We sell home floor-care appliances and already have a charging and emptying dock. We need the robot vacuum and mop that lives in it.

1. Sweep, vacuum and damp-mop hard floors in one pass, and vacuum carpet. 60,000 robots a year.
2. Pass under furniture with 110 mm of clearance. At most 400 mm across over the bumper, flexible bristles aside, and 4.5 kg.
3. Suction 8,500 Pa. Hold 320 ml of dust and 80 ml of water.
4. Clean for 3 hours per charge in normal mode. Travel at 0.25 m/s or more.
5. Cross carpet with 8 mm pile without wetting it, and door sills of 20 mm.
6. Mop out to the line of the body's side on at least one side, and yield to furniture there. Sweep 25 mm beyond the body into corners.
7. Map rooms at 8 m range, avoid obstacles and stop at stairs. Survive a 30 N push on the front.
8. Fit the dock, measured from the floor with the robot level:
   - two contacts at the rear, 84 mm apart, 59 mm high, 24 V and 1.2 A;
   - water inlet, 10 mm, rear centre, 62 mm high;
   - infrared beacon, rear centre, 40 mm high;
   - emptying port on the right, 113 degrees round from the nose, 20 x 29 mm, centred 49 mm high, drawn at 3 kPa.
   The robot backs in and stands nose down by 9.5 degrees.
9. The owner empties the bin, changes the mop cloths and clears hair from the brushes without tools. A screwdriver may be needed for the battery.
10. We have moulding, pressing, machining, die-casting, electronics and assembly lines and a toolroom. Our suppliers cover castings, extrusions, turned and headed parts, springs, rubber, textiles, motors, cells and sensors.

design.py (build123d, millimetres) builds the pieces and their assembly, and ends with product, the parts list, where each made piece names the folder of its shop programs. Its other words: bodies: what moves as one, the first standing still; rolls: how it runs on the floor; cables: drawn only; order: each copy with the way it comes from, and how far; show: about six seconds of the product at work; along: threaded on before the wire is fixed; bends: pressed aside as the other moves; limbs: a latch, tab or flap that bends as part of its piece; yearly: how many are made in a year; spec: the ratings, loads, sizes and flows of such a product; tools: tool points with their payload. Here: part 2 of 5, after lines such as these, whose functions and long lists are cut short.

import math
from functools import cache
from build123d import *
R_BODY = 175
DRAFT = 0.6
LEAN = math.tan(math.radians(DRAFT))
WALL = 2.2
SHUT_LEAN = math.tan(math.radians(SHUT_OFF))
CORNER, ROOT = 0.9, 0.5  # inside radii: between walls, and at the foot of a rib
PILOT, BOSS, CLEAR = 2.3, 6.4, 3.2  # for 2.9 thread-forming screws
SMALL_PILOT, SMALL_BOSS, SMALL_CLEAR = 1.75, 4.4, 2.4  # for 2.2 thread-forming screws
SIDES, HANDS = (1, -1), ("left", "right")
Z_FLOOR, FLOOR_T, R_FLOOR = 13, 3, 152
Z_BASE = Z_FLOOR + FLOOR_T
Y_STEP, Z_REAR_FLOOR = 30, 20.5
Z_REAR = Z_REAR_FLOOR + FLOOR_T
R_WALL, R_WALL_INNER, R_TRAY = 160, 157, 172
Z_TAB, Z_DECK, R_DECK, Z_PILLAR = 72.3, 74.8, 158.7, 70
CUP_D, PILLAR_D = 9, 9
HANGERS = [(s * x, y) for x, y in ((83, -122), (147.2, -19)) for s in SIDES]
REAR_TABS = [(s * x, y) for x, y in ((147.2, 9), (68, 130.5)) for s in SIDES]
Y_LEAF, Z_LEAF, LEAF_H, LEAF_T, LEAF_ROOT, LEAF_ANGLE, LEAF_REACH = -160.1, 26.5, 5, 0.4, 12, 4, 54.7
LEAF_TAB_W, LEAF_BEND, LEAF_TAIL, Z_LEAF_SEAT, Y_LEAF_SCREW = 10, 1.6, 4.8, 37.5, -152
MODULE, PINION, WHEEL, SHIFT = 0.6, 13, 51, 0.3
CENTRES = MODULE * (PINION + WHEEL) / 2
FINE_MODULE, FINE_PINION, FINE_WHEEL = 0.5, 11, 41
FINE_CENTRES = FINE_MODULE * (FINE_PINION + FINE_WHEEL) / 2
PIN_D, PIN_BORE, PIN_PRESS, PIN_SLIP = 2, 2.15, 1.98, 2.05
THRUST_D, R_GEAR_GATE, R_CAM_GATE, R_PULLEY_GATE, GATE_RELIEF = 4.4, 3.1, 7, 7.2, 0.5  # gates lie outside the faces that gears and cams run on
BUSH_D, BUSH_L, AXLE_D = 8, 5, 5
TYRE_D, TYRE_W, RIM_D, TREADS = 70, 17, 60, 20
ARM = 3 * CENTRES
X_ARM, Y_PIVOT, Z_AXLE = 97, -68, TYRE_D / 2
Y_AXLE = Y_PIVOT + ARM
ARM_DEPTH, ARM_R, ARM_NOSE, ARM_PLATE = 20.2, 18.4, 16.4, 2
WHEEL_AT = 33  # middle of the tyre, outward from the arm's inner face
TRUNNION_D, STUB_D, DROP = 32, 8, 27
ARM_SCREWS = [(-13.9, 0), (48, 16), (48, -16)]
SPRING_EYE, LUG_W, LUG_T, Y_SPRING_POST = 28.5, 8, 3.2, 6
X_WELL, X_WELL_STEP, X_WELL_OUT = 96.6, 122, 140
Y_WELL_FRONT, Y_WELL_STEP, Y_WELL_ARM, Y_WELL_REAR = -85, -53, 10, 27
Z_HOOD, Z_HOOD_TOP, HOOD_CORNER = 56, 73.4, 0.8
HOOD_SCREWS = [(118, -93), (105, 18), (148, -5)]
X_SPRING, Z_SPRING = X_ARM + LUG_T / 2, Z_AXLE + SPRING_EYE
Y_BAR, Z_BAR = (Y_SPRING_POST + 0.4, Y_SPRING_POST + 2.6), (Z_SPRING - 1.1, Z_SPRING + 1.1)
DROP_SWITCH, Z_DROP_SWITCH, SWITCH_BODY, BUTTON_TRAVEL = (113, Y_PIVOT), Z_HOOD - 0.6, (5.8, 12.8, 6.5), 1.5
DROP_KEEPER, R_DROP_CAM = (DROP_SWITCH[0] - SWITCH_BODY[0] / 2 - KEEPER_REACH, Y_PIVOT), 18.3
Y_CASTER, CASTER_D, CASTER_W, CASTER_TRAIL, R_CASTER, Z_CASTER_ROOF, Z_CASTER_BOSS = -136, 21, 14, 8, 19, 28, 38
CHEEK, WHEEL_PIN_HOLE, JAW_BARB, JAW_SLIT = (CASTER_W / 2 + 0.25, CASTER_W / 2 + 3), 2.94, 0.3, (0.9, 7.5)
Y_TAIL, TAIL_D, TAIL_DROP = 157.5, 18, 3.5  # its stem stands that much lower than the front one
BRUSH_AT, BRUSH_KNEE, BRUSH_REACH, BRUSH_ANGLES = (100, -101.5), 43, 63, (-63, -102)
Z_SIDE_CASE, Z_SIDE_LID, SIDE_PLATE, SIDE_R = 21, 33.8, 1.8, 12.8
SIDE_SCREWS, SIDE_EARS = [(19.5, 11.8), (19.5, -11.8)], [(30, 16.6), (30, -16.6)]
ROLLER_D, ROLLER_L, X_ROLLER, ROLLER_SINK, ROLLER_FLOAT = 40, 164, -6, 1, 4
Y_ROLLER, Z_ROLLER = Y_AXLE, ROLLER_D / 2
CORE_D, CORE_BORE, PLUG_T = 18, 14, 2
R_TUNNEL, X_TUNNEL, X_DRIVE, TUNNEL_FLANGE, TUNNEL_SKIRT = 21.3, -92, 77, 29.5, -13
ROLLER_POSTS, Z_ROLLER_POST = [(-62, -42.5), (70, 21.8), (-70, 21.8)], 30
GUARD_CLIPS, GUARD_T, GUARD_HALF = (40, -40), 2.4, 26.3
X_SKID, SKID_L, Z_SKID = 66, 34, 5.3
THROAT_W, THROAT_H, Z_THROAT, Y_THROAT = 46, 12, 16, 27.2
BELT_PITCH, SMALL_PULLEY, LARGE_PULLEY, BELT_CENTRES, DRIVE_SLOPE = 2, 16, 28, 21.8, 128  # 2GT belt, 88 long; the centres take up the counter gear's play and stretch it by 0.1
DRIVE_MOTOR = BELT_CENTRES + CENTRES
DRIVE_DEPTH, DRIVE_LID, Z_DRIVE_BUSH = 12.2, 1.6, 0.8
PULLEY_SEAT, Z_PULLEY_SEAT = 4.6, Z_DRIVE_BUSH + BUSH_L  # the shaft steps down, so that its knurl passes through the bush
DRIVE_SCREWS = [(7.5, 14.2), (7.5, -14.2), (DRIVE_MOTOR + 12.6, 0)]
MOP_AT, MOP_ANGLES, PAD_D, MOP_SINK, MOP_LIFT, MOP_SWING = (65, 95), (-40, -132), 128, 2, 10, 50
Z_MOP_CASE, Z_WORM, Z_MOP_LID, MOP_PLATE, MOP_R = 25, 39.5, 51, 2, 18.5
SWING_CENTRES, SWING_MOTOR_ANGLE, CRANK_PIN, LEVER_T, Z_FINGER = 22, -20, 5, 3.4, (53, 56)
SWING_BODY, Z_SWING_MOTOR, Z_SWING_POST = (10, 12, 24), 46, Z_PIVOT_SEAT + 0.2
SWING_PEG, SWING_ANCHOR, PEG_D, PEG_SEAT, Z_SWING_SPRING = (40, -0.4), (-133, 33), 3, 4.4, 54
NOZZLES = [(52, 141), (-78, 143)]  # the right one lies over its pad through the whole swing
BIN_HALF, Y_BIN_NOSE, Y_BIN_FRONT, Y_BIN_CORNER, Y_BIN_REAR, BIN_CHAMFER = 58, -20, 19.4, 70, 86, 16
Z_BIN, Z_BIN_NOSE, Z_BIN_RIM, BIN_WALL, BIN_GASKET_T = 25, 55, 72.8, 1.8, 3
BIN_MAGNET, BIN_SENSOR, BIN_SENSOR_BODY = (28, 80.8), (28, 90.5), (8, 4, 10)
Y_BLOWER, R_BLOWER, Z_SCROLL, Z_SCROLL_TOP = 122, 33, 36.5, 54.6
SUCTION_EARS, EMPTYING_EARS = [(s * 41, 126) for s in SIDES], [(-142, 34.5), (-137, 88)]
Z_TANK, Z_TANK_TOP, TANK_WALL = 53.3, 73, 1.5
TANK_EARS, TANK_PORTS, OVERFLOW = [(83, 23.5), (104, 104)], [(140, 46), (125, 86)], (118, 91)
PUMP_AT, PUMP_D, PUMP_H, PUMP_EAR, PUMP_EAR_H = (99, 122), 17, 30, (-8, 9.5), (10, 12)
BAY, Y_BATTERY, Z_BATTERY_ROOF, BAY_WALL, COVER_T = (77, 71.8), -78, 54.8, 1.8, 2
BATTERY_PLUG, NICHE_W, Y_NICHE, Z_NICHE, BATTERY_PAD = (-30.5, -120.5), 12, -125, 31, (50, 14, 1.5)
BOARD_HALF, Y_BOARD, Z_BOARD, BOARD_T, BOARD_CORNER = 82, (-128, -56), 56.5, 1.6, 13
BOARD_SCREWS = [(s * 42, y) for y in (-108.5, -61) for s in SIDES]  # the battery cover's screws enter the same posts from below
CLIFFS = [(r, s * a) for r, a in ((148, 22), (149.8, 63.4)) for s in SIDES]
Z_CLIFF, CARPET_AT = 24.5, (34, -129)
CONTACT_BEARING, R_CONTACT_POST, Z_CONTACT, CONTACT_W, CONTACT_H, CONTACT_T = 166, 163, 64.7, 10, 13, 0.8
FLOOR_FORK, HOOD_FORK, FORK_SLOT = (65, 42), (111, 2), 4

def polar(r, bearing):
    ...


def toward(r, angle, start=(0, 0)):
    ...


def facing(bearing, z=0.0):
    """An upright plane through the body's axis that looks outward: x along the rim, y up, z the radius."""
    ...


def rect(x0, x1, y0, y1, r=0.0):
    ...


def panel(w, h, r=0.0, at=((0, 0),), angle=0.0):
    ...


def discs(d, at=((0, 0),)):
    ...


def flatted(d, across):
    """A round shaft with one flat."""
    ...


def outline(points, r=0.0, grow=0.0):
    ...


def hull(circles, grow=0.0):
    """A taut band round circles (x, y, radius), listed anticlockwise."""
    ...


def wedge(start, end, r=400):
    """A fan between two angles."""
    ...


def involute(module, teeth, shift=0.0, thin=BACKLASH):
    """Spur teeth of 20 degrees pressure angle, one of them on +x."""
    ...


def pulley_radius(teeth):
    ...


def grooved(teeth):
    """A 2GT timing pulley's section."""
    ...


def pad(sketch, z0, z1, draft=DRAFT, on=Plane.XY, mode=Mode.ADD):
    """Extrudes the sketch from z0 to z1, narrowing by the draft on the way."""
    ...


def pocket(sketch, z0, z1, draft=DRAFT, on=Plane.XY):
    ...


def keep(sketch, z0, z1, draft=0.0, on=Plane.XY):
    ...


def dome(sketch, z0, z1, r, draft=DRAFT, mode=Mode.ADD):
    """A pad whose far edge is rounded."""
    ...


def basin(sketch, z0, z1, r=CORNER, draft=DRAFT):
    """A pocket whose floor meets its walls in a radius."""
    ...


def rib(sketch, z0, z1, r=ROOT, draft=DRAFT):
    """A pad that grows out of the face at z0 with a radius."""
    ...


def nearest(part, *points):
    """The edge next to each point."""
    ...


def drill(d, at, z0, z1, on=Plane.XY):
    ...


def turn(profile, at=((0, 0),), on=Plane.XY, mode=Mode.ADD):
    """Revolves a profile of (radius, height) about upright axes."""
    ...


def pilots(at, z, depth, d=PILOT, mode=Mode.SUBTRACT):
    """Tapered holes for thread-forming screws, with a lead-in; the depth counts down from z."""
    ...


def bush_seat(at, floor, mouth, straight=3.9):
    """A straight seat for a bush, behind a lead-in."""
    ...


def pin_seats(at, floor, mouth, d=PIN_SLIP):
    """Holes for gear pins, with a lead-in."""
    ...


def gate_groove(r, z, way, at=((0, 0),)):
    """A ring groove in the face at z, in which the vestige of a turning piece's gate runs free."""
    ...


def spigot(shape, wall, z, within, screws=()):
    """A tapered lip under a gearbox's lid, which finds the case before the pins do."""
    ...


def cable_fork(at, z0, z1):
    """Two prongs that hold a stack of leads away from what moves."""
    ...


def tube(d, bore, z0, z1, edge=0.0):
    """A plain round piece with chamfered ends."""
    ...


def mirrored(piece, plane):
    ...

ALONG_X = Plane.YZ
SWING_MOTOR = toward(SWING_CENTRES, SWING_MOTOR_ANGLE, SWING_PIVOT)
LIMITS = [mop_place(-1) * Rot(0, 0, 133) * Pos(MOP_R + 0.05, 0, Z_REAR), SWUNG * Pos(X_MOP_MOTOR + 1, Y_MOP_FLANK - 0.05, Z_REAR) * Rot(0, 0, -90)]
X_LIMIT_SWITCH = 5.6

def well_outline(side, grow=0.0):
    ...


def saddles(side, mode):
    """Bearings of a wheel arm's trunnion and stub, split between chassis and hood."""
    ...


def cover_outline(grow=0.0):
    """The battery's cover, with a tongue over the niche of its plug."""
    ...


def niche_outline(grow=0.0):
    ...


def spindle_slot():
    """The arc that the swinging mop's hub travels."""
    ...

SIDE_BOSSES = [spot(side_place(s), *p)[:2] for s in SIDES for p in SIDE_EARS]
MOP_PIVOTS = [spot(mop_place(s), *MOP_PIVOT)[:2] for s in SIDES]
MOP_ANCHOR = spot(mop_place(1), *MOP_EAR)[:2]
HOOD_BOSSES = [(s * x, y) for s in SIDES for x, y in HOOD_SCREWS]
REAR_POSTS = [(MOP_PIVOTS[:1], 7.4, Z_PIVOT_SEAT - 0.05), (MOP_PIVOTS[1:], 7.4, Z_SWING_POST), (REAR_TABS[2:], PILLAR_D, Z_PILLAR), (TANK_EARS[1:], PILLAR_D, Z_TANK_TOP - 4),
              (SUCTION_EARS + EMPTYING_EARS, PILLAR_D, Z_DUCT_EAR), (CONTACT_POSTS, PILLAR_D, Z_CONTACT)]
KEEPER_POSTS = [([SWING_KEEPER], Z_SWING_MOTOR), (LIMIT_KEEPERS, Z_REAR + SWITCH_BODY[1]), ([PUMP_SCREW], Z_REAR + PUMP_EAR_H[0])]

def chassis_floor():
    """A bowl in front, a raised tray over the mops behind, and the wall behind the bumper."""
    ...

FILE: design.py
def make_chassis():
    battery, caster, tail, blower = [(0, Y_BATTERY)], [(0, Y_CASTER)], [(0, Y_TAIL)], [(0, Y_BLOWER)]
    tail_roof, tail_boss = Z_CASTER_ROOF - TAIL_DROP, Z_CASTER_BOSS - TAIL_DROP
    tank_posts, foot, brushes = Z_TANK_TOP - 4, Z_BASE - 0.5, [(s * BRUSH_AT[0], BRUSH_AT[1]) for s in SIDES]
    with BuildPart() as part:
        add(chassis_floor())
        with BuildPart():  # battery pocket, posts of its cover and of the main board, caster socket
            pad(cover_outline(1.6), foot, Z_BASE + 1.7)
            pad(panel(*(size + 2 * BAY_WALL for size in BAY), 3, battery), foot, Z_BATTERY_ROOF)
            pad(niche_outline(2), foot, Z_NICHE + 2)
            pad(discs(BOSS + 0.2, BOARD_SCREWS), foot, Z_BOARD)
            turn([(0, foot), (R_CASTER + 3.5, foot), (R_CASTER + 3.3, Z_CASTER_ROOF + WALL), (4, Z_CASTER_ROOF + WALL), (3.9, Z_CASTER_BOSS), (0, Z_CASTER_BOSS)], caster)
            pad(discs(BOSS, [(0, Y_LEAF_SCREW)]), Z_CASTER_ROOF, Z_LEAF_SEAT)
            keep(discs(2 * R_WALL - 2), Z_BOARD + 1, foot, DRAFT)
            turn([(R_FLOOR, foot - 1), (R_WALL, foot - 1), (R_WALL, Z_REAR), (R_WALL - 1, Z_REAR)], mode=Mode.SUBTRACT)
        with BuildPart():  # wheel wells, sensor seats and the deck's front posts
            for side in SIDES:
                pad(well_outline(side, 2.8), foot, Z_AXLE)
            pad(discs(BOSS, HOOD_BOSSES), foot, Z_AXLE)
            for r, bearing in CLIFFS:
                pad(panel(20.6, 12.6, 2, [polar(r, bearing)], bearing), foot, Z_CLIFF)
            pad(discs(PILLAR_D, HANGERS + REAR_TABS[:2]), foot, Z_PILLAR)
            pad(panel(4, 6.4, 0, [(x - math.copysign(4.4, x), y) for x, y in HANGERS[2:] + REAR_TABS[:2]]), foot, Z_AXLE - 1)
            turn([(R_FLOOR, foot - 1), (R_WALL, foot - 1), (R_WALL, Z_REAR), (R_WALL - 1, Z_REAR)], mode=Mode.SUBTRACT)
        with BuildPart():  # side brush bosses, carpet sensor, roller guides, ribs
            pad(discs(SMALL_BOSS + 0.2, SIDE_BOSSES), foot, Z_SIDE_CASE)
            pad(discs(16, [CARPET_AT]), foot, Z_CLIFF)
            pad(discs(6, ROLLER_POSTS), foot, Z_ROLLER_POST)
            pad(discs(PILLAR_D, TANK_EARS[:1]), foot, tank_posts)
            pad(panel(7, 1.8, 0, [(s * 50, Y_BIN_FRONT - 0.7) for s in SIDES]), foot, Z_BIN + 7)
            pad(panel(54, 1.5, 0, [(s * 67.5, y) for s in SIDES for y in (-75, -52)]), foot, Z_BASE + 4)
        with BuildPart():  # ribs that locate the bin; pivots of the mop gearboxes; posts of deck, tank, ducts and contacts
            pad(panel(1.8, 10, 0, [(s * (BIN_HALF + 0.7), 37) for s in SIDES]), Z_REAR, Z_BIN + 7)
            pad(panel(40, 1.8, 0, [(0, Y_BIN_REAR + 0.7)]), Z_REAR, Z_BIN + 7)
            pad(panel(1.6, 44, 0, [(x, 53) for x in (-40, 0, 40)]), Z_REAR, Z_BIN)
            pad(discs(12, MOP_PIVOTS), Z_REAR, Z_MOP_CASE)
            pad(discs(BOSS, [MOP_ANCHOR]), Z_REAR, Z_MOP_CASE)
            pad(discs(CLEAR - 0.1, [MOP_ANCHOR]), Z_MOP_CASE, Z_MOP_CASE + 3)
            for places, d, top in REAR_POSTS:
                pad(discs(d, places), Z_REAR, top)
        with BuildPart():  # tail caster's socket; holders of bin sensor, swing motor, limit switches, blower and pump; water nozzles; cable fork
            turn([(0, Z_REAR), (7, Z_REAR), (6.9, tail_roof + WALL), (4, tail_roof + WALL), (3.9, tail_boss), (0, tail_boss)], tail)
            pad(panel(*(size + 3.4 for size in BIN_SENSOR_BODY[:2]), 1, [BIN_SENSOR]), Z_REAR, Z_REAR + 6)
            pad(panel(SWING_BODY[0] + 3.8, SWING_BODY[1] + 3.8, 1.5, [SWING_MOTOR]), Z_REAR, Z_REAR + 14)
            for place in LIMITS:
                pad(rect(0.7, 10.6, -4.6, 4.6, 1), 0, 4.5, on=Plane(place))
            turn([(22.05, Z_REAR), (24, Z_REAR), (23.9, Z_REAR + 7), (22.15, Z_REAR + 7)], blower)
            turn([(PUMP_D / 2 + 0.15, Z_REAR), (PUMP_D / 2 + 2, Z_REAR), (PUMP_D / 2 + 1.9, Z_REAR + 7), (PUMP_D / 2 + 0.25, Z_REAR + 7)], [PUMP_AT])
            for places, top in KEEPER_POSTS:
                pad(discs(SMALL_BOSS + 0.6, places), Z_REAR, top)
            pad(discs(3.8, NOZZLES), Z_REAR, Z_REAR + 7, 2)
            cable_fork(FLOOR_FORK, Z_REAR, Z_REAR + 22)
        with BuildPart():  # peg of the swing spring
            pad(hull([(*EMPTYING_EARS[0], 1.3), (*SWING_ANCHOR, PEG_SEAT / 2 + (Z_FINGER[0] - Z_REAR) * LEAN)]), Z_REAR, Z_FINGER[0])
            pad(discs(PEG_D, [SWING_ANCHOR]), Z_FINGER[0], Z_FINGER[0] + 7)
        with BuildPart():  # underneath: two skids lead a step under the roller's guard
            y = Y_ROLLER - GUARD_HALF - 1
            pad(panel(2.2, 200, 0, [(s * X_SKID, 0) for s in SIDES]), Z_FLOOR, Z_SKID)
            keep(outline([(y, Z_FLOOR), (y - SKID_L, Z_FLOOR), (y - SKID_L, Z_FLOOR - 0.5), (y - 5, Z_SKID), (y - 0.3, Z_SKID)]), -100, 100, 0, ALONG_X)
        with BuildPart(mode=Mode.SUBTRACT):  # rooms of tail caster, bin sensor, swing motor and limit switches
            pad(discs(9.4, tail), Z_REAR_FLOOR, tail_roof)
            pad(discs(4.2, tail), tail_roof, tail_boss, 0)
            pad(panel(*(size + 0.3 for size in BIN_SENSOR_BODY[:2]), 0, [BIN_SENSOR]), Z_REAR + 6, Z_REAR)
            pad(panel(SWING_BODY[0] + 0.5, SWING_BODY[1] + 0.5, 0, [SWING_MOTOR]), Z_SWING_MOTOR, Z_SWING_MOTOR - SWING_BODY[2], 0.5)
            pad(panel(4, 4, 0, [(SWING_MOTOR[0], SWING_MOTOR[1] - 7)]), Z_REAR + 14, Z_REAR)
            for place in LIMITS:
                pad(panel(SWITCH_BODY[2] + 0.4, SWITCH_BODY[0] + 0.4, 0, [(X_LIMIT_SWITCH, 0)]), SWITCH_BODY[1], 0, 0.5, Plane(place))
        with BuildPart(mode=Mode.SUBTRACT):  # rooms of battery, caster, wheels and roller
            pad(cover_outline(0.2), Z_FLOOR, Z_FLOOR + COVER_T, 0)
            pad(panel(7, 2.6, 1, [(0, Y_BATTERY + BAY[1] / 2)]), Z_FLOOR, Z_FLOOR + COVER_T, 0)  # passes the vestige of the cover's gate
            pad(panel(*BAY, 1.2, battery), Z_FLOOR + COVER_T, Z_BATTERY_ROOF - BAY_WALL)
            pad(niche_outline(), Z_FLOOR + COVER_T, Z_NICHE)
            pad(panel(NICHE_W - 2, 6, 1.5, [BATTERY_PLUG]), Z_NICHE, Z_NICHE + 2, 0)
            dome(discs(2 * R_CASTER + 2.6, caster), Z_FLOOR, Z_CASTER_ROOF, CORNER)
            pad(discs(4.2, caster), Z_CASTER_ROOF, Z_CASTER_BOSS, 0)
            for side in SIDES:
                pad(well_outline(side), Z_AXLE, Z_FLOOR)
                saddles(side, Mode.ADD)
            pad(panel(2 * X_WELL - 6.4, 2 * GUARD_HALF + 1.4, 1, [(0, Y_ROLLER)]), Z_FLOOR, Z_BASE, 0)
        with BuildPart(mode=Mode.SUBTRACT):  # openings of brushes, mops, water and sensors
            pad(discs(10.6, brushes), Z_FLOOR, Z_BASE, 0)
            pad(discs(2 * SIDE_R + 0.8, brushes), Z_REAR, Z_SIDE_CASE - 0.4)
            pad(discs(14, [MOP_AT]), Z_REAR_FLOOR, Z_REAR, 0)
            pad(spindle_slot(), Z_REAR_FLOOR, Z_REAR, 0)
            pad(discs(1.5, NOZZLES), Z_REAR_FLOOR, Z_REAR + 7, 0)
            turn([(0, Z_REAR_FLOOR), (2.9, Z_REAR_FLOOR), (2.9, Z_REAR - 0.8), (3.7, Z_REAR), (0, Z_REAR)], [OVERFLOW])
            pad(discs(12.15, [CARPET_AT]), Z_CLIFF, Z_FLOOR)
            for r, bearing in CLIFFS:
                pad(panel(17, 9, 1, [polar(r, bearing)], bearing), Z_FLOOR, Z_CLIFF - 2)
                pad(panel(15.3, 7.3, 0, [polar(r, bearing)], bearing), Z_CLIFF - 2, Z_CLIFF, 0)
        with BuildPart(mode=Mode.SUBTRACT):  # the tall posts are cored from below; pilot holes
            for places, d, top in [(HANGERS + REAR_TABS[:2], PILLAR_D, Z_PILLAR), (TANK_EARS[:1], PILLAR_D, tank_posts), *REAR_POSTS]:
                pad(discs(d - 3.4, places), Z_FLOOR, top - 11)
                pilots(places, top, 11, mode=Mode.ADD)
            for places, z, depth in ((BOARD_SCREWS, Z_BOARD, 16), (BOARD_SCREWS, Z_FLOOR + COVER_T, -16),
                                     (HOOD_BOSSES, Z_AXLE, 12), (ROLLER_POSTS, Z_ROLLER_POST, 12), ([(0, Y_LEAF_SCREW)], Z_LEAF_SEAT, Z_LEAF_SEAT - Z_CASTER_ROOF)):
                pilots(places, z, depth, mode=Mode.ADD)
            pilots(SIDE_BOSSES, Z_SIDE_CASE, 6, SMALL_PILOT, Mode.ADD)
            for places, top in KEEPER_POSTS:
                pilots(places, top, min(top - Z_REAR, 14), SMALL_PILOT, Mode.ADD)
    return part.part


def make_battery_cover():
    with BuildPart() as part:
        pad(cover_outline(), Z_FLOOR + COVER_T, Z_FLOOR, 1)
        drill(CLEAR, BOARD_SCREWS, Z_FLOOR, Z_FLOOR + COVER_T)
    return part.part


def make_battery_pad():
    length, height, thickness = BATTERY_PAD
    with BuildPart() as part:
        pad(panel(length, height, 2), 0, thickness, 0)
    return part.part


def make_bumper_spring():
    """A leaf whose two wings push the bumper forward."""
    y, tip = Y_LEAF - LEAF_T / 2, (LEAF_REACH - LEAF_ROOT) * math.tan(math.radians(LEAF_ANGLE))
    top = Z_LEAF_SEAT + LEAF_T / 2
    with BuildPart() as part:
        with BuildSketch(Plane.XY.offset(Z_LEAF)):
            with BuildLine():
                FilletPolyline((-LEAF_REACH, y - tip), (-LEAF_ROOT, y), (LEAF_ROOT, y), (LEAF_REACH, y - tip), radius=LEAF_BEND + LEAF_T / 2)
                offset(amount=LEAF_T / 2, kind=Kind.INTERSECTION)
            make_face()
        extrude(amount=LEAF_H)
        with BuildSketch(ALONG_X):
            with BuildLine():
                FilletPolyline((y, Z_LEAF + 1), (y, top), (Y_LEAF_SCREW + LEAF_TAIL + 1, top), radius=LEAF_BEND + LEAF_T / 2)
                offset(amount=LEAF_T / 2, kind=Kind.INTERSECTION)
            make_face()
        extrude(amount=LEAF_TAB_W / 2, both=True)
        pocket(rect(-6, 6, Y_LEAF_SCREW + LEAF_TAIL, Y_LEAF_SCREW + LEAF_TAIL + 2), Z_LEAF_SEAT - 1, Z_LEAF_SEAT + 1, 0)
        drill(CLEAR, [(0, Y_LEAF_SCREW)], Z_LEAF_SEAT - 1, Z_LEAF_SEAT + 1)
    return part.part


CONTACT_REACH, CONTACT_TAIL, CONTACT_BEND = 11.4, 7, 1


def make_charging_contact():
    """A foot for screw and lead, and a face that lies in the rear shell's window."""
    with BuildPart() as part:
        with BuildSketch(ALONG_X):
            add(outline([(CONTACT_TAIL, 0), (CONTACT_TAIL, CONTACT_T), (-CONTACT_REACH, CONTACT_T), (-CONTACT_REACH, CONTACT_T - CONTACT_H),
                         (CONTACT_T - CONTACT_REACH, CONTACT_T - CONTACT_H), (CONTACT_T - CONTACT_REACH, 0)]))
            fillet(vertices().sort_by_distance((-CONTACT_REACH, CONTACT_T))[0], CONTACT_BEND + CONTACT_T)
            fillet(vertices().sort_by_distance((CONTACT_T - CONTACT_REACH, 0))[0], CONTACT_BEND)
        extrude(amount=CONTACT_W / 2, both=True)
        drill(CLEAR, [(0, 0)], 0, CONTACT_T)
        drill(1.4, [(0, CONTACT_TAIL - 2)], 0, CONTACT_T)
    return part.part


# ======== Gears shared by several drives

def pinion(module, teeth, width, shaft, across):
    with BuildPart() as part:
        pad(involute(module, teeth, SHIFT), 0, width, 0)
        pocket(flatted(shaft - 0.06, across - 0.06), 0, width, 0)
        turn([(0, 0), (shaft / 2 + 0.3, 0), (0, shaft / 2 + 0.3)], mode=Mode.SUBTRACT)
    return part.part


def make_motor_pinion():
    return pinion(MODULE, PINION, 5.3, 2.3, 2)


def make_idler_gear():
    """51 teeth that drive 13."""
    with BuildPart() as part:
        pad(involute(MODULE, WHEEL, -SHIFT), 0.3, 4.3, 0)
        turn([(3.4, 0), (12.6, 0), (12.5, 2.3), (3.5, 2.3)], mode=Mode.SUBTRACT)
        pad(discs(5.6), 0.3, 0, 0)
        pad(involute(MODULE, PINION, SHIFT), 4.3, 10.8, 0)
        drill(PIN_BORE, [(0, 0)], 0, 10.8)
    return part.part


# ======== Drive wheels

ARM_HULL = [(0, 0, ARM_NOSE), (CENTRES, 0, ARM_R), (ARM, 0, ARM_R)]
ARM_PINS = [(CENTRES, 0), (2 * CENTRES, 0)]
Z_IDLERS, Z_AXLE_GEAR = (3.5, 8.5), (13.4, 19.3)
MOTOR_HOLES = [(0, 8), (0, -8)]  # can motors of 28 mm: two M2.5, 16 apart, pilot 10
Z_BUSHES = (1, 19.5)
CAN_SHAFT = 8
PINION_STOP = CAN_SHAFT + 0.4  # a post on the cover keeps each motor's pinion on its shaft


def arm_outline(grow=0.0):
    return hull([*ARM_HULL, (CENTRES, 0, ARM_R)], grow)

@cache
def make_left_wheel_arm():
    axle = [(ARM, 0)]
    with BuildPart() as part:
        pad(arm_outline(), 0, ARM_DEPTH)
        # A ramp on the nose presses the drop switch in the last quarter of the drop
        ramp = [(ARM_NOSE - 0.5, DROP - 15), (R_DROP_CAM + 0.17, DROP - 2.5), (R_DROP_CAM + 0.17, DROP + 4), (ARM_NOSE - 0.5, DROP + 8), (12, DROP)]
        pad(outline([toward(r, 90 + angle) for r, angle in ramp]), 0, ARM_DEPTH)
        basin(arm_outline(-1.7), ARM_DEPTH, ARM_PLATE)
        pad(discs(SMALL_BOSS, ARM_SCREWS), ARM_PLATE, ARM_DEPTH)
        pilots(ARM_SCREWS, ARM_DEPTH, 8, SMALL_PILOT)
        # The trunnion surrounds the motor's nose
        turn([(14, 0), (TRUNNION_D / 2, 0), (TRUNNION_D / 2 - 0.04, -3.4), (TRUNNION_D / 2 - 0.4, -3.8), (14.4, -3.8), (14.04, -3.4)])
        drill(10.1, [(0, 0)], 0, ARM_PLATE)
        drill(2.7, MOTOR_HOLES, 0, ARM_PLATE)
        for pin, z in zip(ARM_PINS, Z_IDLERS):
            pad(discs(5.6, [pin]), ARM_PLATE, z - 0.15)
            pin_seats([pin], 0.9, z - 0.15, PIN_PRESS)
        pad(discs(BUSH_D + 4, axle), ARM_PLATE, Z_BUSHES[0] + BUSH_L + 0.4)
        bush_seat(axle, Z_BUSHES[0], Z_BUSHES[0] + BUSH_L + 0.4)
        # Lug for the spring; it also ends the drop
        pad(hull([(0, ARM_NOSE + 2.6, LUG_W / 2), (0, SPRING_EYE, LUG_W / 2)]), 0, LUG_T)
        drill(2.6, [(0, SPRING_EYE)], 0, LUG_T)
    return part.part


def make_right_wheel_arm():
    return mirrored(make_left_wheel_arm(), Plane.XZ)


def make_arm_cover():
    top, axle = ARM_DEPTH + ARM_PLATE, [(ARM, 0)]
    shoulder = X_WELL_STEP - X_ARM - 0.25
    with BuildPart() as part:
        pad(arm_outline(), ARM_DEPTH, top)
        drill(SMALL_CLEAR, ARM_SCREWS, ARM_DEPTH, top)
        turn([(0, top), (6, top), (5.95, shoulder), (STUB_D / 2, shoulder), (STUB_D / 2 - 0.04, shoulder + 3), (STUB_D / 2 - 0.5, shoulder + 3.5), (0, shoulder + 3.5)])
        pad(discs(7.4), ARM_DEPTH, PINION_STOP)
        pocket(discs(4.8), PINION_STOP, shoulder + 1.8)
        for pin, z in zip(ARM_PINS, Z_IDLERS):
            pad(discs(THRUST_D, [pin]), ARM_DEPTH, z + 10.95)
            pin_seats([pin], top - 1, z + 10.95)
        add(spigot(arm_outline, 1.7, ARM_DEPTH, rect(-20, 2 * CENTRES, -20, 20), ARM_SCREWS))
        pad(discs(BUSH_D + 4, axle), top, Z_BUSHES[1] + BUSH_L + 1.2)
        bush_seat(axle, Z_BUSHES[1] + BUSH_L, ARM_DEPTH)
        drill(AXLE_D + 0.6, axle, ARM_DEPTH, 30)
    return part.part


def make_axle_gear():
    z0, z1 = Z_AXLE_GEAR
    with BuildPart() as part:
        pad(involute(MODULE, WHEEL, -SHIFT), z0, z1 - 0.3, 0)
        pad(discs(BUSH_D + 4), z1 - 0.3, z1, 0)
        turn([(5, z0), (12.4, z0), (12.3, z0 + 3.2), (5.1, z0 + 3.2)], mode=Mode.SUBTRACT)
        turn([(0, z0), (AXLE_D / 2 + 0.4, z0), (AXLE_D / 2 - 0.04, z0 + 0.5), (AXLE_D / 2 - 0.04, z1), (0, z1)], mode=Mode.SUBTRACT)
    return part.part


SPACER_D, SPACER_WALL, SPACER_L = 6, 0.4, 7


def make_axle_spacer():
    """Keeps the inner bush in its seat."""
    return tube(SPACER_D, SPACER_D - 2 * SPACER_WALL, 0, SPACER_L)


Z_WHEEL_SEAT = 26
AXLE = [(0, 1.2), (AXLE_D / 2 - 0.4, 1.2), (AXLE_D / 2, 1.6), (AXLE_D / 2, Z_WHEEL_SEAT - 0.5), (2, Z_WHEEL_SEAT + 0.4), (2, 38.6), (1.6, 39), (0, 39)]


def make_wheel_axle():
    """Knurled under the gear and under the wheel."""
    with BuildPart() as part:
        turn(AXLE)
    return part.part


def rim_profile():
    r, w = RIM_D / 2, TYRE_W / 2
    return [(r - 0.15, -w), (r, -1.5), (r + 1, -1), (r + 1, 1), (r, 1.5), (r - 0.15, w)]


def make_wheel_hub():
    w, foot = TYRE_W / 2, Z_WHEEL_SEAT - WHEEL_AT
    with BuildPart() as part:
        turn([*rim_profile(), (0, w), (0, w - 2.3), (1.97, w - 2.3), (1.97, foot + 5), (2.3, foot + 4.4), (2.4, foot),
              (4, foot), (4.15, w - 2.2), (RIM_D / 2 - 2.3, w - 2.2), (RIM_D / 2 - 2.1, -w)])
        fillet(part.edges().filter_by(GeomType.CIRCLE).filter_by_position(Axis.Z, w - 2.21, w - 2.19), CORNER)
        for k in range(6):
            rib(panel(24.6, 1.3, 0, [toward(16, 60 * k)], 60 * k), w - 2.2, -1)
    return part.part


def make_tyre():
    r, w = TYRE_D / 2, TYRE_W / 2
    with BuildPart() as part:
        turn([*rim_profile(), (r - 1, w), (r - 0.1, w - 1), (r, 0), (r - 0.1, 1 - w), (r - 1, -w)])
        # Two staggered rows of tread
        for side in SIDES:
            with BuildSketch() as tread:
                with PolarLocations(r, TREADS, 90 * side / TREADS):
                    Rectangle(3.6, 3.6)
            pocket(tread.sketch, side * w, 0, 1)
    return part.part


def arch(grow=0.0):
    """The wheel's room, seen along the axle."""
    r = Z_HOOD_TOP - 2 - Z_AXLE
    return hull([(Y_WELL_STEP + r, Z_AXLE, r), (Y_WELL_REAR - r, Z_AXLE, r)], grow)


def hood_body(grow):
    """Outside of the hood, or the room in it."""
    with BuildPart() as part:
        with BuildPart() as over_wheel:
            pad(rect(X_WELL_STEP - 2.4 - grow, X_WELL_OUT + grow, Y_WELL_STEP - grow - 1, Y_WELL_REAR + grow + 1), Z_AXLE, Z_HOOD_TOP + 1)
            keep(arch(grow), 0, R_BODY, 0, ALONG_X)
            fillet(over_wheel.edges().filter_by(lambda edge: edge.center().Z > Z_AXLE + 1 and abs((edge % 0.5).X) < 0.5), HOOD_CORNER + grow)
        with BuildPart() as over_arm:
            pad(rect(X_WELL - grow * 1.3, X_WELL_STEP + grow * 1.2, Y_WELL_FRONT - grow, Y_WELL_ARM + grow), Z_AXLE, Z_HOOD - 2 + grow)
            fillet(over_arm.edges().filter_by(lambda edge: edge.center().Z > Z_AXLE + 1), HOOD_CORNER + grow * 0.6)
    return part.part


def bar_window(grow=0.0):
    """The tapered window under the bar."""
    under, foot = Z_BAR[0], Z_HOOD - 3
    flare = (under - foot) * SHUT_LEAN
    with BuildPart() as part:
        pad(outline([(Y_BAR[0], under), (Y_BAR[0] - flare, foot), (Y_BAR[1] + flare, foot), (Y_BAR[1], under)]), X_SPRING - 1.6 - grow, X_SPRING + 1.6 + grow, 0, ALONG_X)
    return part.part


@cache
def make_left_wheel_hood():
    stop = Y_PIVOT + (Z_HOOD - Z_AXLE) * math.tan(math.radians(DROP)) + LUG_W / 2 / math.cos(math.radians(DROP))
    width, length, height = SWITCH_BODY
    with BuildPart() as part:
        add(hood_body(2))
        for (x, y), (dx, dy) in zip(HOOD_SCREWS, ((0, 6), (0, -7), (-6, 0))):
            pad(hull([(x, y, 3.5), (x + dx, y + dy, 3.5)]), Z_AXLE, Z_AXLE + WALL)
        # The spring hooks round the bar of a bridge
        pad(panel(1.8, 5.5, 0, [(X_SPRING + s * 2.5, Y_SPRING_POST + 2.7) for s in SIDES]), Z_HOOD - 2, Z_SPRING + 1.6)
        pad(rect(X_SPRING - 2.1, X_SPRING + 2.1, *Y_BAR), *Z_BAR, 0)
        pad(panel(width + 3.6, length + 3.6, 1, [DROP_SWITCH]), Z_HOOD, Z_HOOD + 3.5)
        pad(discs(SMALL_BOSS + 0.4, [DROP_KEEPER]), Z_HOOD, Z_DROP_SWITCH + height)
        cable_fork(HOOD_FORK, Z_HOOD, Z_HOOD + 14)
        add(hood_body(0), mode=Mode.SUBTRACT)
        pad(rect(X_WELL, X_WELL_STEP - 3, Y_AXLE - 4, Y_AXLE - 2), Z_HOOD - 1.5, Z_AXLE + ARM_R, 0)  # upper stop
        saddles(1, Mode.SUBTRACT)
        pocket(rect(X_WELL + 0.2, X_ARM + LUG_T + 0.6, Y_PIVOT - LUG_W / 2 - 0.6, stop), Z_HOOD - 3, Z_HOOD, 0)
        add(bar_window(), mode=Mode.SUBTRACT)
        pocket(panel(width + 0.3, length + 0.3, 0, [DROP_SWITCH]), Z_DROP_SWITCH + height, Z_DROP_SWITCH)
        pocket(panel(4, 2.6, 0, [DROP_SWITCH]), Z_HOOD - 2, Z_HOOD, 0)
        pilots([DROP_KEEPER], Z_DROP_SWITCH + height, 6.3, SMALL_PILOT)
        drill(CLEAR, HOOD_SCREWS, Z_AXLE, Z_AXLE + WALL)
    return part.part


def make_right_wheel_hood():
    return mirrored(make_left_wheel_hood(), Plane.YZ)


WHEEL_COIL, WHEEL_WIRE = 8, 1
WHEEL_SPRING_L, WHEEL_HOOKS = Y_SPRING_POST - Y_PIVOT - LUG_W / 2, 5.3  # between lug and bar; what the hooks reach round these


def make_wheel_spring():
    """Presses the tyre down with 9 N, which leaves the pads their share of the weight."""
    return tube(WHEEL_COIL, WHEEL_COIL - 2 * WHEEL_WIRE, 0, WHEEL_SPRING_L)


# ======== Casters

Z_FORK, Z_TAIL_CROWN = 22.4, (18.5, Z_REAR_FLOOR - 0.3)


def cheeks(circles, z0, z_pin):
    """Two plates whose sloping edge leads a step under the tread. The wheel's pin clicks into their slit jaws, and a finger pulls it out to clear hair."""
    slit, depth = JAW_SLIT
    flank = lambda throat: [(slit / 2, depth), (slit / 2 + 0.1, 0), (throat, 0), (throat, -1.4), (2.2, -4.5)]
    # Only the slender jaw springs, so it alone has a barb; the slit ends in a radius
    jaws = [(CASTER_TRAIL + s * u, z_pin + v) for s, barb in zip(SIDES, (JAW_BARB, 0)) for u, v in flank(WHEEL_PIN_HOLE / 2 - barb)[::s]]
    with BuildPart() as part:
        for side in SIDES:
            pad(rect(side * (CHEEK[0] - 0.15), side * CHEEK[1], -200, 200), z0, 4)
        keep(hull(circles), -20, 20, 0, ALONG_X)
        drill(WHEEL_PIN_HOLE, [(CASTER_TRAIL, z_pin)], -12, 12, ALONG_X)
        pocket(outline(jaws), -12, 12, 0, ALONG_X)
        drill(slit, [(CASTER_TRAIL, z_pin + depth)], -12, 12, ALONG_X)
    return part.part


def make_caster_fork():
    z = CASTER_D / 2
    with BuildPart() as part:
        pad(discs(2 * R_CASTER), 25, 17, 3)
        pocket(discs(2 * R_CASTER - 4), 17, 23, 1)
        add(cheeks([(-13, 24, 1.5), (-13, 17, 1.5), (1.5, 8.5, 3.3), (CASTER_TRAIL, z, 4), (13, 17, 1.5), (13, 24, 1.5)], 23, z))
        pad(discs(8.4), Z_FORK, Z_CASTER_ROOF)
        drill(3.94, [(0, 0)], Z_FORK, Z_CASTER_ROOF)
    return part.part


def make_tail_fork():
    """Carries the rear while the pads are up, and swivels when the robot turns."""
    z, (under, top), seat = TAIL_D / 2, Z_TAIL_CROWN, Z_FORK - TAIL_DROP
    with BuildPart() as part:
        pad(rect(-CHEEK[1] - 0.3, CHEEK[1] + 0.3, -13.5, 14, 1), top, under)
        add(cheeks([(-11.5, under, 1.2), (1.5, 7.5, 3.3), (CASTER_TRAIL, z, 4), (12, under, 1.2)], under, z))
        pad(discs(8.4), top, Z_CASTER_ROOF - TAIL_DROP)
        drill(7.4, [(0, 0)], under, seat)
        drill(3.94, [(0, 0)], seat, Z_CASTER_ROOF)
    return part.part


def small_wheel(d):
    r, w = d / 2, CASTER_W / 2
    with BuildPart() as part:
        with BuildSketch(Plane.XZ):
            with BuildLine():
                ThreePointArc((r - 1.5, -w + 0.3), (r, 0), (r - 1.5, w - 0.3))
                half = [(r - 1.5, w - 0.3), (r - 3.2, w - 0.3), (r - 3.3, 1.2), (3.4, 1.2), (3.3, w - 0.2), (1.7, w - 0.2)]
                Polyline(*half, (1.6, 0), *((x, -z) for x, z in half[::-1]))
            make_face()
        revolve(axis=Axis.Z)
    return part.part


def make_caster_wheel():
    return small_wheel(CASTER_D)


def make_tail_wheel():
    return small_wheel(TAIL_D)


STEM = [(0, Z_FORK - 1.4), (3.2, Z_FORK - 1.4), (3.5, Z_FORK - 1.1), (3.5, Z_FORK), (2, Z_FORK), (2, Z_CASTER_BOSS + 2.2), (1.6, Z_CASTER_BOSS + 2.6), (0, Z_CASTER_BOSS + 2.6)]
STEM_GROOVE = (3.2, Z_CASTER_BOSS + 0.2, Z_CASTER_BOSS + 0.85)  # for a DIN 6799 3.2 clip


def make_caster_stem():
    d, z0, z1 = STEM_GROOVE
    with BuildPart() as part:
        turn(STEM)
        turn([(d / 2, z0), (3, z0), (3, z1), (d / 2, z1)], mode=Mode.SUBTRACT)
    return part.part


# ======== Side brushes

SIDE_PINS = [(FINE_CENTRES, 0), (2 * FINE_CENTRES, 0)]
Z_SIDE_IDLERS, SIDE_IDLER_L = (23, 26.4), 6.6
SIDE_MOTOR_HOLES = [(0, 8.5), (0, -8.5)]  # motor of size 320: two M2, 17 apart, pilot 6.4
Z_BRUSH_TOP, Z_BRUSH_FOOT, SIDE_SHAFT = 12, 7, 5.7
BRUSH_SQUARE, Z_POST_END, R_BRUSH_HUB = 4.3, 8.2, 8.2
POST_TIP, TIP_BARB, TIP_SLIT = (3.2, 2.6), 0.3, 1  # the post's split end, which clicks through the hub's floor


def side_outline(grow=0.0):
    return hull([(0, 0, SIDE_R), (3 * FINE_CENTRES, 0, SIDE_R)], grow)


def make_side_gear_case():
    """Lower half of the gearbox"""
    floor = Z_SIDE_CASE + SIDE_PLATE
    with BuildPart() as part:
        pad(side_outline(), Z_SIDE_CASE, Z_SIDE_LID)
        for x, y in SIDE_EARS:
            pad(hull([(x, y, 3), (x, y * 0.7, 3)]), Z_SIDE_CASE, floor)
        basin(side_outline(-1.5), Z_SIDE_LID, floor)
        pad(discs(SMALL_BOSS, SIDE_SCREWS), Z_SIDE_CASE, Z_SIDE_LID)
        pilots(SIDE_SCREWS, Z_SIDE_LID, 7, SMALL_PILOT)
        drill(SMALL_CLEAR, SIDE_EARS, Z_SIDE_CASE, floor)
        pad(discs(10.3), Z_SIDE_CASE, Z_FLOOR)
        turn([(0, Z_FLOOR), (3.1, Z_FLOOR), (3.2, floor - 0.4), (3.6, floor), (0, floor)], mode=Mode.SUBTRACT)
        pad(discs(5, SIDE_PINS), Z_SIDE_CASE, Z_SIDE_CASE - 1.3)
        pad(discs(5, SIDE_PINS[1:]), floor, Z_SIDE_IDLERS[1] - 0.15)
        for pin, z in zip(SIDE_PINS, (floor, Z_SIDE_IDLERS[1] - 0.15)):
            pin_seats([pin], Z_SIDE_CASE - 0.4, z, PIN_PRESS)
        pad(discs(3.4, [(3 * FINE_CENTRES, 0)]), floor, Z_SIDE_LID + SIDE_PLATE - SIDE_SHAFT - 0.4)  # keeps the pinion on its shaft
    return part.part


def make_side_gear_lid():
    """Carries the motor"""
    top, motor = Z_SIDE_LID + SIDE_PLATE, 3 * FINE_CENTRES
    with BuildPart() as part:
        pad(side_outline(), Z_SIDE_LID, top)
        pad(discs(SMALL_BOSS + 0.8, SIDE_SCREWS), Z_SIDE_LID, top)
        drill(SMALL_CLEAR, SIDE_SCREWS, Z_SIDE_LID, top)
        for pins, z in zip(([(0, 0), SIDE_PINS[0]], SIDE_PINS[1:]), Z_SIDE_IDLERS):
            pad(discs(4.4, pins), Z_SIDE_LID, z + SIDE_IDLER_L + 0.2)
            pin_seats(pins, top - 0.85, z + SIDE_IDLER_L + 0.2)
        add(spigot(side_outline, 1.5, Z_SIDE_LID, panel(20, 30, 0, [(-13, 0), (motor + 13, 0)])))
        pad(discs(4.4, [(20, 0)]), top, Z_BOARD)  # the main board's edge rests on it
        drill(6.5, [(motor, 0)], Z_SIDE_LID, top)
        drill(2.2, [(motor + x, y) for x, y in SIDE_MOTOR_HOLES], Z_SIDE_LID, top)
    return part.part


def make_side_pinion():
    """On the flat of the motor's shaft"""
    return pinion(FINE_MODULE, FINE_PINION, 3.6, 2, 1.7)


def make_side_idler_gear():
    """11 teeth driven by 41"""
    with BuildPart() as part:
        pad(involute(FINE_MODULE, FINE_PINION, SHIFT), 0, 4.2, 0)
        pad(involute(FINE_MODULE, FINE_WHEEL, -SHIFT), 4.2, SIDE_IDLER_L, 0)
        drill(PIN_BORE, [(0, 0)], 0, SIDE_IDLER_L)
    return part.part


def make_brush_post():
    """Last gear, journal and the square that the brush clicks onto"""
    z = Z_SIDE_IDLERS[0]
    with BuildPart() as part:
        pad(involute(FINE_MODULE, FINE_WHEEL, -SHIFT), z, z + 3.6, 0)
        pad(discs(4.4), z + 3.6, z + SIDE_IDLER_L)
        pad(discs(6.15), z, Z_BRUSH_TOP)
        pad(panel(BRUSH_SQUARE, BRUSH_SQUARE, 0.4), Z_BRUSH_TOP, Z_POST_END)
        pin_seats([(0, 0)], z - 2.5, z + SIDE_IDLER_L, PIN_BORE)
        pocket(discs(1.7), z - 2.5, Z_BRUSH_TOP + 1)
        # The barbs of the split end slope both ways, so that a hand pulls the brush off
        neck, foot = POST_TIP[0] / 2, Z_BRUSH_FOOT
        half = [(neck, Z_POST_END + 0.4), (neck, foot), (neck + TIP_BARB, foot - TIP_BARB), (neck + TIP_BARB, foot - 0.5), (neck - 0.5, foot - 1.6)]
        pad(outline([(s * x, y) for s in SIDES for x, y in half[::s]]), -POST_TIP[1] / 2, POST_TIP[1] / 2, 0, Plane.XZ)
        pocket(hull([(0, Z_BRUSH_TOP - 0.8, TIP_SLIT / 2), (0, 0, TIP_SLIT / 2)]), -4, 4, 0, Plane.XZ)
    return part.part


def make_felt_washer():
    """Keeps hair out of the journal"""
    return tube(12.4, 6.1, 0, Z_FLOOR - Z_BRUSH_TOP)


BRUSH_UNDERSIDE = [(0, Z_BRUSH_FOOT), (10, Z_BRUSH_FOOT), (13, 9), (26, 8.2), (35, 3.4), (BRUSH_KNEE, 1.6)]
TUFT_ROOT, TUFT_SLOPE = (BRUSH_KNEE - 5, 0, 4.6), 8


def make_bristle_tuft():
    """Nylon bristles that fan out toward the tip."""
    with BuildPart() as part:
        for x, width, height in ((0, 2, 1.8), (5, 2, 1.8), (BRUSH_REACH - TUFT_ROOT[0], 5.4, 2.1)):
            with BuildSketch(ALONG_X.offset(x)):
                Ellipse(width / 2, height / 2)
        loft(ruled=True)
    return part.part


def tuft_places():
    return [Rot(0, 0, 120 * k) * Pos(*TUFT_ROOT) * Rot(0, TUFT_SLOPE, 0) for k in range(3)]


def hub_body():
    """A round with a lug for each arm."""
    with BuildPart() as part:
        pad(discs(2 * R_BRUSH_HUB), Z_BRUSH_TOP, Z_BRUSH_FOOT)
        for k in range(3):
            pad(panel(5.5, 1.8, 0.5, [toward(R_BRUSH_HUB + 1.5, 120 * k)], 120 * k), Z_BRUSH_TOP, Z_BRUSH_TOP - 2.2)
    return part.part


def make_brush_hub():
    """The hard centre that takes the post's square and split end"""
    socket = BRUSH_SQUARE + 0.15
    with BuildPart() as part:
        add(hub_body())
        turn([(4.2, Z_BRUSH_TOP), (R_BRUSH_HUB - 1.3, Z_BRUSH_TOP), (R_BRUSH_HUB - 1.4, Z_BRUSH_FOOT + 1.4), (4.3, Z_BRUSH_FOOT + 1.4)], mode=Mode.SUBTRACT)
        pocket(panel(socket, socket, 0.4), Z_BRUSH_TOP, Z_POST_END)
        pocket(panel(socket + 0.7, socket + 0.7, 0.75), Z_BRUSH_TOP, Z_BRUSH_TOP - 0.35, 45)
        pocket(panel(POST_TIP[0] + 0.2, POST_TIP[1] + 0.3), Z_POST_END, Z_BRUSH_FOOT, 0)
    return part.part


def make_side_brush():
    with BuildPart() as part:
        turn([*BRUSH_UNDERSIDE, (BRUSH_KNEE, 5.8), (36, 7.2), (27, 11.2), (13, Z_BRUSH_TOP), (0, Z_BRUSH_TOP)])
        with BuildSketch() as arms:
            Circle(10)
            with PolarLocations(BRUSH_KNEE / 2, 3):
                Rectangle(BRUSH_KNEE + 2, 4.6)
        keep(arms.sketch, 0, Z_BRUSH_TOP + 1, 1)
        add(hub_body(), mode=Mode.SUBTRACT)
        add([place * make_bristle_tuft() for place in tuft_places()], mode=Mode.SUBTRACT)
    return part.part


# ======== Roller

X_ROLLER_ENDS = (X_ROLLER - ROLLER_L / 2, X_ROLLER + ROLLER_L / 2)
CORE_L, X_CAP = ROLLER_L - 2 * PLUG_T, X_TUNNEL + 2.4
Z_FLANGE = Z_BASE + ROLLER_SINK - Z_ROLLER
CLIP_Y, CLIP_W, CLIP_T = 24.4, 10, 1.3
DOG, DOG_CORNERS, Z_DOG, SOCKET, SOCKET_DEPTH = 7, 9.4, (-5.5, -1.5), 7.7, 5.2  # the square that drives the roller, and its socket
BEARING_D, BEARING_BORE, BEARING_W = 7, 3, 3  # 683
KNURLED_END = BEARING_BORE + 0.02  # over the soft crests of a fine knurl, which yield before the bearing's ring widens


def tunnel_section(r, z0, lean):
    with BuildSketch() as sketch:
        with BuildLine():
            a, b = toward(r, DRAFT), (r + lean * -z0 * LEAN, z0)
            ThreePointArc(a, (0, r), (-a[0], a[1]))
            Polyline(a, b, (-b[0], z0), (-a[0], a[1]))
        make_face()
    return sketch.sketch


def cap_key(grow=0.0):
    return hull([(0, 0, 6), (-4.4, TUNNEL_SKIRT - 4, 1.8), (4.4, TUNNEL_SKIRT - 4, 1.8)], grow)


def make_roller_housing():
    outer, flange_top, roof = R_TUNNEL + 2.1, Z_FLANGE + WALL, Z_THROAT + THROAT_H / 2 + 2.2
    posts = [(x, y - Y_ROLLER) for x, y in ROLLER_POSTS]
    with BuildPart() as part:
        pad(tunnel_section(outer, Z_FLANGE, 1), X_TUNNEL, X_DRIVE, 0, ALONG_X)
        pad(outline([(-outer - 0.05, Z_FLANGE), (0.1 - outer, TUNNEL_SKIRT), (outer - 0.1, TUNNEL_SKIRT), (outer + 0.05, Z_FLANGE)]), X_TUNNEL, X_DRIVE, 0, ALONG_X)
        pad(rect(X_TUNNEL, X_DRIVE, -TUNNEL_FLANGE, TUNNEL_FLANGE), Z_FLANGE, flange_top, 0)
        fillet(nearest(part, *((0, s * outer, z) for s in SIDES for z in (Z_FLANGE, flange_top))), CORNER)
        pocket(panel(8, 4, 0, [(s * 50, TUNNEL_FLANGE - 0.3) for s in SIDES]), Z_FLANGE, flange_top, 0)
        # Three sleeves let it float on the chassis posts
        pad(discs(9.6, posts), Z_FLANGE, Z_ROLLER_POST - ROLLER_FLOAT - Z_ROLLER)
        pocket(discs(6.5, posts), Z_ROLLER_POST - ROLLER_FLOAT - Z_ROLLER, Z_FLANGE)
        # Throat and the flange of its seal
        pad(rect(-THROAT_W / 2 - 2.4, THROAT_W / 2 + 2.4, -3, Y_THROAT - 1), flange_top, roof)
        pad(rect(-THROAT_W / 2 - 6.5, THROAT_W / 2 + 6.5, Y_THROAT - 2.4, Y_THROAT + 0.17), flange_top, Z_THROAT + THROAT_H / 2 + 7)
        pocket(rect(-32, 32, Y_THROAT - 0.17, Y_THROAT + 1), flange_top, 32, 0)
        pocket(panel(THROAT_W, THROAT_H, 2), Y_THROAT, 0, DRAFT, facing(180, Z_THROAT))
        pocket(panel(THROAT_W, 8, 2), Y_THROAT, outer, DRAFT, facing(180, 3.7))
        fillet(nearest(part, (0, Y_THROAT, flange_top), (0, Y_THROAT - 2.2, roof), (0, outer, 7.7)), CORNER)
        fillet(nearest(part, (0, -2.7, outer), *((s * (THROAT_W / 2 + 2.2), *toward(outer, 45)) for s in SIDES)), 0.7)
        with BuildPart(mode=Mode.SUBTRACT) as tunnel:
            pad(tunnel_section(R_TUNNEL, TUNNEL_SKIRT, 1), X_TUNNEL, X_DRIVE, 0, ALONG_X)
            keep(rect(X_TUNNEL + 1.8, 100, -40, 40), TUNNEL_SKIRT, 30, DRAFT)
            fillet(tunnel.faces().sort_by(Axis.X)[0].edges().sort_by(Axis.Z)[1:], CORNER)
        pocket(cap_key(0.15), X_TUNNEL, X_TUNNEL + 3, 0, ALONG_X)
        pocket(panel(CLIP_W + 0.6, 2.3, 0, [(x, s * (CLIP_Y + CLIP_T - 1)) for x in GUARD_CLIPS for s in SIDES]), Z_FLANGE - CORNER, flange_top + CORNER, 0)
    return part.part


def make_roller_guard():
    top, catch = TUNNEL_SKIRT, Z_FLANGE + WALL + 0.05
    with BuildPart() as part:
        pad(rect(X_TUNNEL, -X_TUNNEL - 1, -GUARD_HALF, GUARD_HALF, 2), top, top - GUARD_T, 0)
        pocket(outline([(-GUARD_HALF, top - 0.6), (-GUARD_HALF, top - GUARD_T), (6 - GUARD_HALF, top - GUARD_T)]), -100, 100, 0, ALONG_X)
        pocket(rect(*X_ROLLER_ENDS, -16.2, 16.2, 1), top, top - GUARD_T, 0)
        # Four tabs click through the housing's flange; their barbs slope both ways, so that a hand pulls the guard off
        for side in SIDES:
            hook = [(CLIP_Y - 0.15, top), (CLIP_Y + CLIP_T + 0.1, top), (CLIP_Y + CLIP_T, catch - 0.15), (CLIP_Y + CLIP_T + 0.75, catch + 0.5),
                    (CLIP_Y + CLIP_T + 0.75, catch + 0.9), (CLIP_Y + 0.9, catch + 3.4), (CLIP_Y, catch + 3.4)]
            for x in GUARD_CLIPS:
                with BuildPart():
                    pad(outline([(side * y, z) for y, z in hook]), x - CLIP_W, x + CLIP_W, 0, ALONG_X)
                    keep(panel(CLIP_W, 80, 0, [(x, 0)]), top, catch + 4, DRAFT)
    return part.part


LIP = [(0, 0), (7, 0), (7, -1.2), (2.6, -1.2), (-0.6, -4.2), (-1.6, -3.4), (0, -1.6)]


def make_guard_lip():
    with BuildPart() as part:
        pad(outline(LIP), -CORE_L / 2, CORE_L / 2, 0, ALONG_X)
    return part.part


def make_roller_core():
    return tube(CORE_D, CORE_BORE, -CORE_L / 2, CORE_L / 2)


def make_roller_sleeve():
    """Four vanes, each a V that sweeps toward the throat."""
    half, sweep_back = CORE_L / 2, 6.5
    with BuildPart() as part:
        for k in range(4):
            pad(outline([(sweep_back - 1, -half - 2), (sweep_back + 1, -half - 2), (1 - sweep_back, 0), (sweep_back + 1, half + 2),
                         (sweep_back - 1, half + 2), (-1 - sweep_back, 0)]), 7.6, ROLLER_D / 2 + 1, 1.5, facing(90 * k))
        keep(discs(ROLLER_D), -half, half)
        pad(discs(CORE_D + 5), -half, half, 0)
        drill(CORE_D, [(0, 0)], -half, half)
    return part.part


def make_roller_plug():
    """Takes the drive's square at one end of the roller and the bearing pin at the other. The square's play lets the roller tilt out."""
    r = CORE_BORE / 2 - 0.03
    with BuildPart() as part:
        turn([(1.48, 0), (6, 0), (12, 1.1), (12, PLUG_T), (r, PLUG_T), (r - 0.1, 11.5), (r - 0.5, 12), (r - 1.6, 12), (r - 1.7, 7), (3.5, 7), (3.4, 12), (1.48, 12)])
        pocket(panel(SOCKET, SOCKET, 0.8), 0, SOCKET_DEPTH, 1)
        pocket(panel(SOCKET + 0.7, SOCKET + 0.7, 1.15), 0, 0.35, 45)
    return part.part


def bearing_seat(mouth, way, through, on=Plane.XY):
    """For a 683 bearing, with a shoulder for its outer ring."""
    r = BEARING_D / 2 - 0.02
    turn([(0, mouth), (r + 0.3, mouth), (r, mouth + 0.3 * way), (r, mouth + BEARING_W * way), (2.7, mouth + BEARING_W * way), (2.7, through), (0, through)], on=on, mode=Mode.SUBTRACT)


def make_roller_cap():
    inner = X_ROLLER_ENDS[0] - 0.3
    with BuildPart() as part:
        pad(discs(18), X_CAP, inner, 0, ALONG_X)
        pad(cap_key(), X_CAP, X_TUNNEL - 0.5, 0, ALONG_X)
        pocket(rect(-20, 20, TUNNEL_SKIRT - 10, TUNNEL_SKIRT), X_TUNNEL - 1, inner, 0, ALONG_X)
        bearing_seat(inner, -1, X_TUNNEL - 0.5, ALONG_X)
    return part.part


def drive_outline(grow=0.0):
    return hull([(0, 0, 12.6), (BELT_CENTRES, 0, 18.3), (DRIVE_MOTOR, 0, 14.5), (BELT_CENTRES, 0, 18.3)], grow)


def make_roller_drive_case():
    """Its plate closes the tunnel's left end."""
    counter, upright = [(BELT_CENTRES, 0)], Plane.XY.rotated((0, 0, -DRIVE_SLOPE))
    with BuildPart() as part:
        pad(tunnel_section(R_TUNNEL + 3.7, TUNNEL_SKIRT, 0), 0, WALL, 0, upright)
        pocket(panel(2, 11, 0, [(s * (R_TUNNEL + 3.3), TUNNEL_SKIRT + 5) for s in SIDES]), 0, WALL, 0, upright)
        with BuildPart():
            turn([(R_TUNNEL + 2.2, 0), (R_TUNNEL + 3.6, 0), (R_TUNNEL + 3.5, -2), (R_TUNNEL + 2.4, -2)])
            keep(wedge(10, 100), -3, 1, 0, upright)
        pad(drive_outline(), 0, DRIVE_DEPTH)
        basin(drive_outline(-1.7), DRIVE_DEPTH, WALL)
        pad(discs(SMALL_BOSS, DRIVE_SCREWS), WALL, DRIVE_DEPTH)
        pilots(DRIVE_SCREWS, DRIVE_DEPTH, 7, SMALL_PILOT)
        pad(discs(BUSH_D + 3), WALL, Z_DRIVE_BUSH + BUSH_L)
        bush_seat([(0, 0)], Z_DRIVE_BUSH, Z_DRIVE_BUSH + BUSH_L, 2.9)
        drill(AXLE_D + 0.6, [(0, 0)], 0, Z_DRIVE_BUSH)
        pin_seats(counter, 0, WALL, PIN_PRESS)  # the tunnel's end face stops the pin
        drill(10.1, [(DRIVE_MOTOR, 0)], 0, WALL)
        drill(2.7, [(DRIVE_MOTOR + x, y) for x, y in MOTOR_HOLES], 0, WALL)
    return part.part

def make_roller_drive_lid():
    """Holds the roller shaft's second bearing, so that the belt pulls between the two."""
    top, boss = DRIVE_DEPTH + DRIVE_LID, DRIVE_DEPTH + BEARING_W + 0.8
    with BuildPart() as part:
        pad(drive_outline(), DRIVE_DEPTH, top)
        pad(discs(SMALL_BOSS + 0.8, DRIVE_SCREWS), DRIVE_DEPTH, top)
        drill(SMALL_CLEAR, DRIVE_SCREWS, DRIVE_DEPTH, top)
        pad(discs(5, [(BELT_CENTRES, 0)]), top, top + 1.4)
        pin_seats([(BELT_CENTRES, 0)], top + 0.4, DRIVE_DEPTH)
        gate_groove(R_GEAR_GATE, DRIVE_DEPTH, 1, [(BELT_CENTRES, 0)])
        gate_groove(R_PULLEY_GATE, DRIVE_DEPTH, 1)
        pad(discs(BEARING_D + 3.6), top, boss)
        bearing_seat(DRIVE_DEPTH, 1, boss)
        add(spigot(drive_outline, 1.7, DRIVE_DEPTH, rect(12, 60, -20, 20), DRIVE_SCREWS))
        pad(discs(3.6, [(DRIVE_MOTOR, 0)]), DRIVE_DEPTH, PINION_STOP)
    return part.part


Z_BELT = (7.8, 11.8)


def make_counter_gear():
    """51 teeth and the small belt pulley."""
    with BuildPart() as part:
        pad(involute(MODULE, WHEEL, -SHIFT), WALL + 0.6, 6.6, 0)
        turn([(3.2, WALL), (12.6, WALL), (12.5, 4.6), (3.3, 4.6)], mode=Mode.SUBTRACT)
        pad(discs(5.6), WALL + 0.6, WALL + 0.2, 0)
        pad(grooved(SMALL_PULLEY), 6.6, DRIVE_DEPTH - 0.2, 0)
        drill(PIN_BORE, [(0, 0)], WALL, DRIVE_DEPTH)
    return part.part


def make_roller_pulley():
    top, foot = DRIVE_DEPTH - 0.3, Z_DRIVE_BUSH + BUSH_L + 0.2
    with BuildPart() as part:
        pad(grooved(LARGE_PULLEY), Z_BELT[0] - 0.1, top, 0)
        pad(discs(2 * pulley_radius(LARGE_PULLEY) + 2), Z_BELT[0] - 0.1, Z_BELT[0] - 1, 0)
        pad(discs(9), Z_BELT[0] - 1, foot, 0)
        turn([(4.6, top), (6.4, top), (6.3, Z_BELT[0] + 1.5), (4.7, Z_BELT[0] + 1.5)], mode=Mode.SUBTRACT)
        turn([(0, foot), (PULLEY_SEAT / 2 + 0.4, foot), (PULLEY_SEAT / 2 - 0.04, foot + 0.4), (PULLEY_SEAT / 2 - 0.04, top), (0, top)], mode=Mode.SUBTRACT)
    return part.part


Z_SHAFT_END = DRIVE_DEPTH + BEARING_W
DOG_SHAFT = [(0, Z_DOG[0]), (3, Z_DOG[0]), (DOG_CORNERS / 2, Z_DOG[0] + 0.7), (DOG_CORNERS / 2, Z_DOG[1]), (AXLE_D / 2, Z_DOG[1]), (AXLE_D / 2, Z_PULLEY_SEAT),
             (PULLEY_SEAT / 2, Z_PULLEY_SEAT + 0.4), (PULLEY_SEAT / 2, DRIVE_DEPTH - 0.5), (2.1, DRIVE_DEPTH),
             (KNURLED_END / 2, DRIVE_DEPTH), (KNURLED_END / 2, Z_SHAFT_END - 0.4), (KNURLED_END / 2 - 0.4, Z_SHAFT_END), (0, Z_SHAFT_END)]


def make_roller_shaft():
    with BuildPart() as part:
        turn(DOG_SHAFT)
        keep(panel(DOG, DOG), Z_DOG[0], Z_SHAFT_END)
    return part.part


def band(circles, thickness, z0, z1):
    with BuildPart() as part:
        pad(hull(circles, thickness), z0, z1, 0)
        pocket(hull(circles), z0, z1, 0)
    return part.part


def make_roller_belt():
    return band([(0, 0, pulley_radius(LARGE_PULLEY)), (BELT_CENTRES, 0, pulley_radius(SMALL_PULLEY))], 0.7, *Z_BELT)


THROAT_LIP, LIP_FLARE, LIP_WALL = 3.5, 38, 1.1
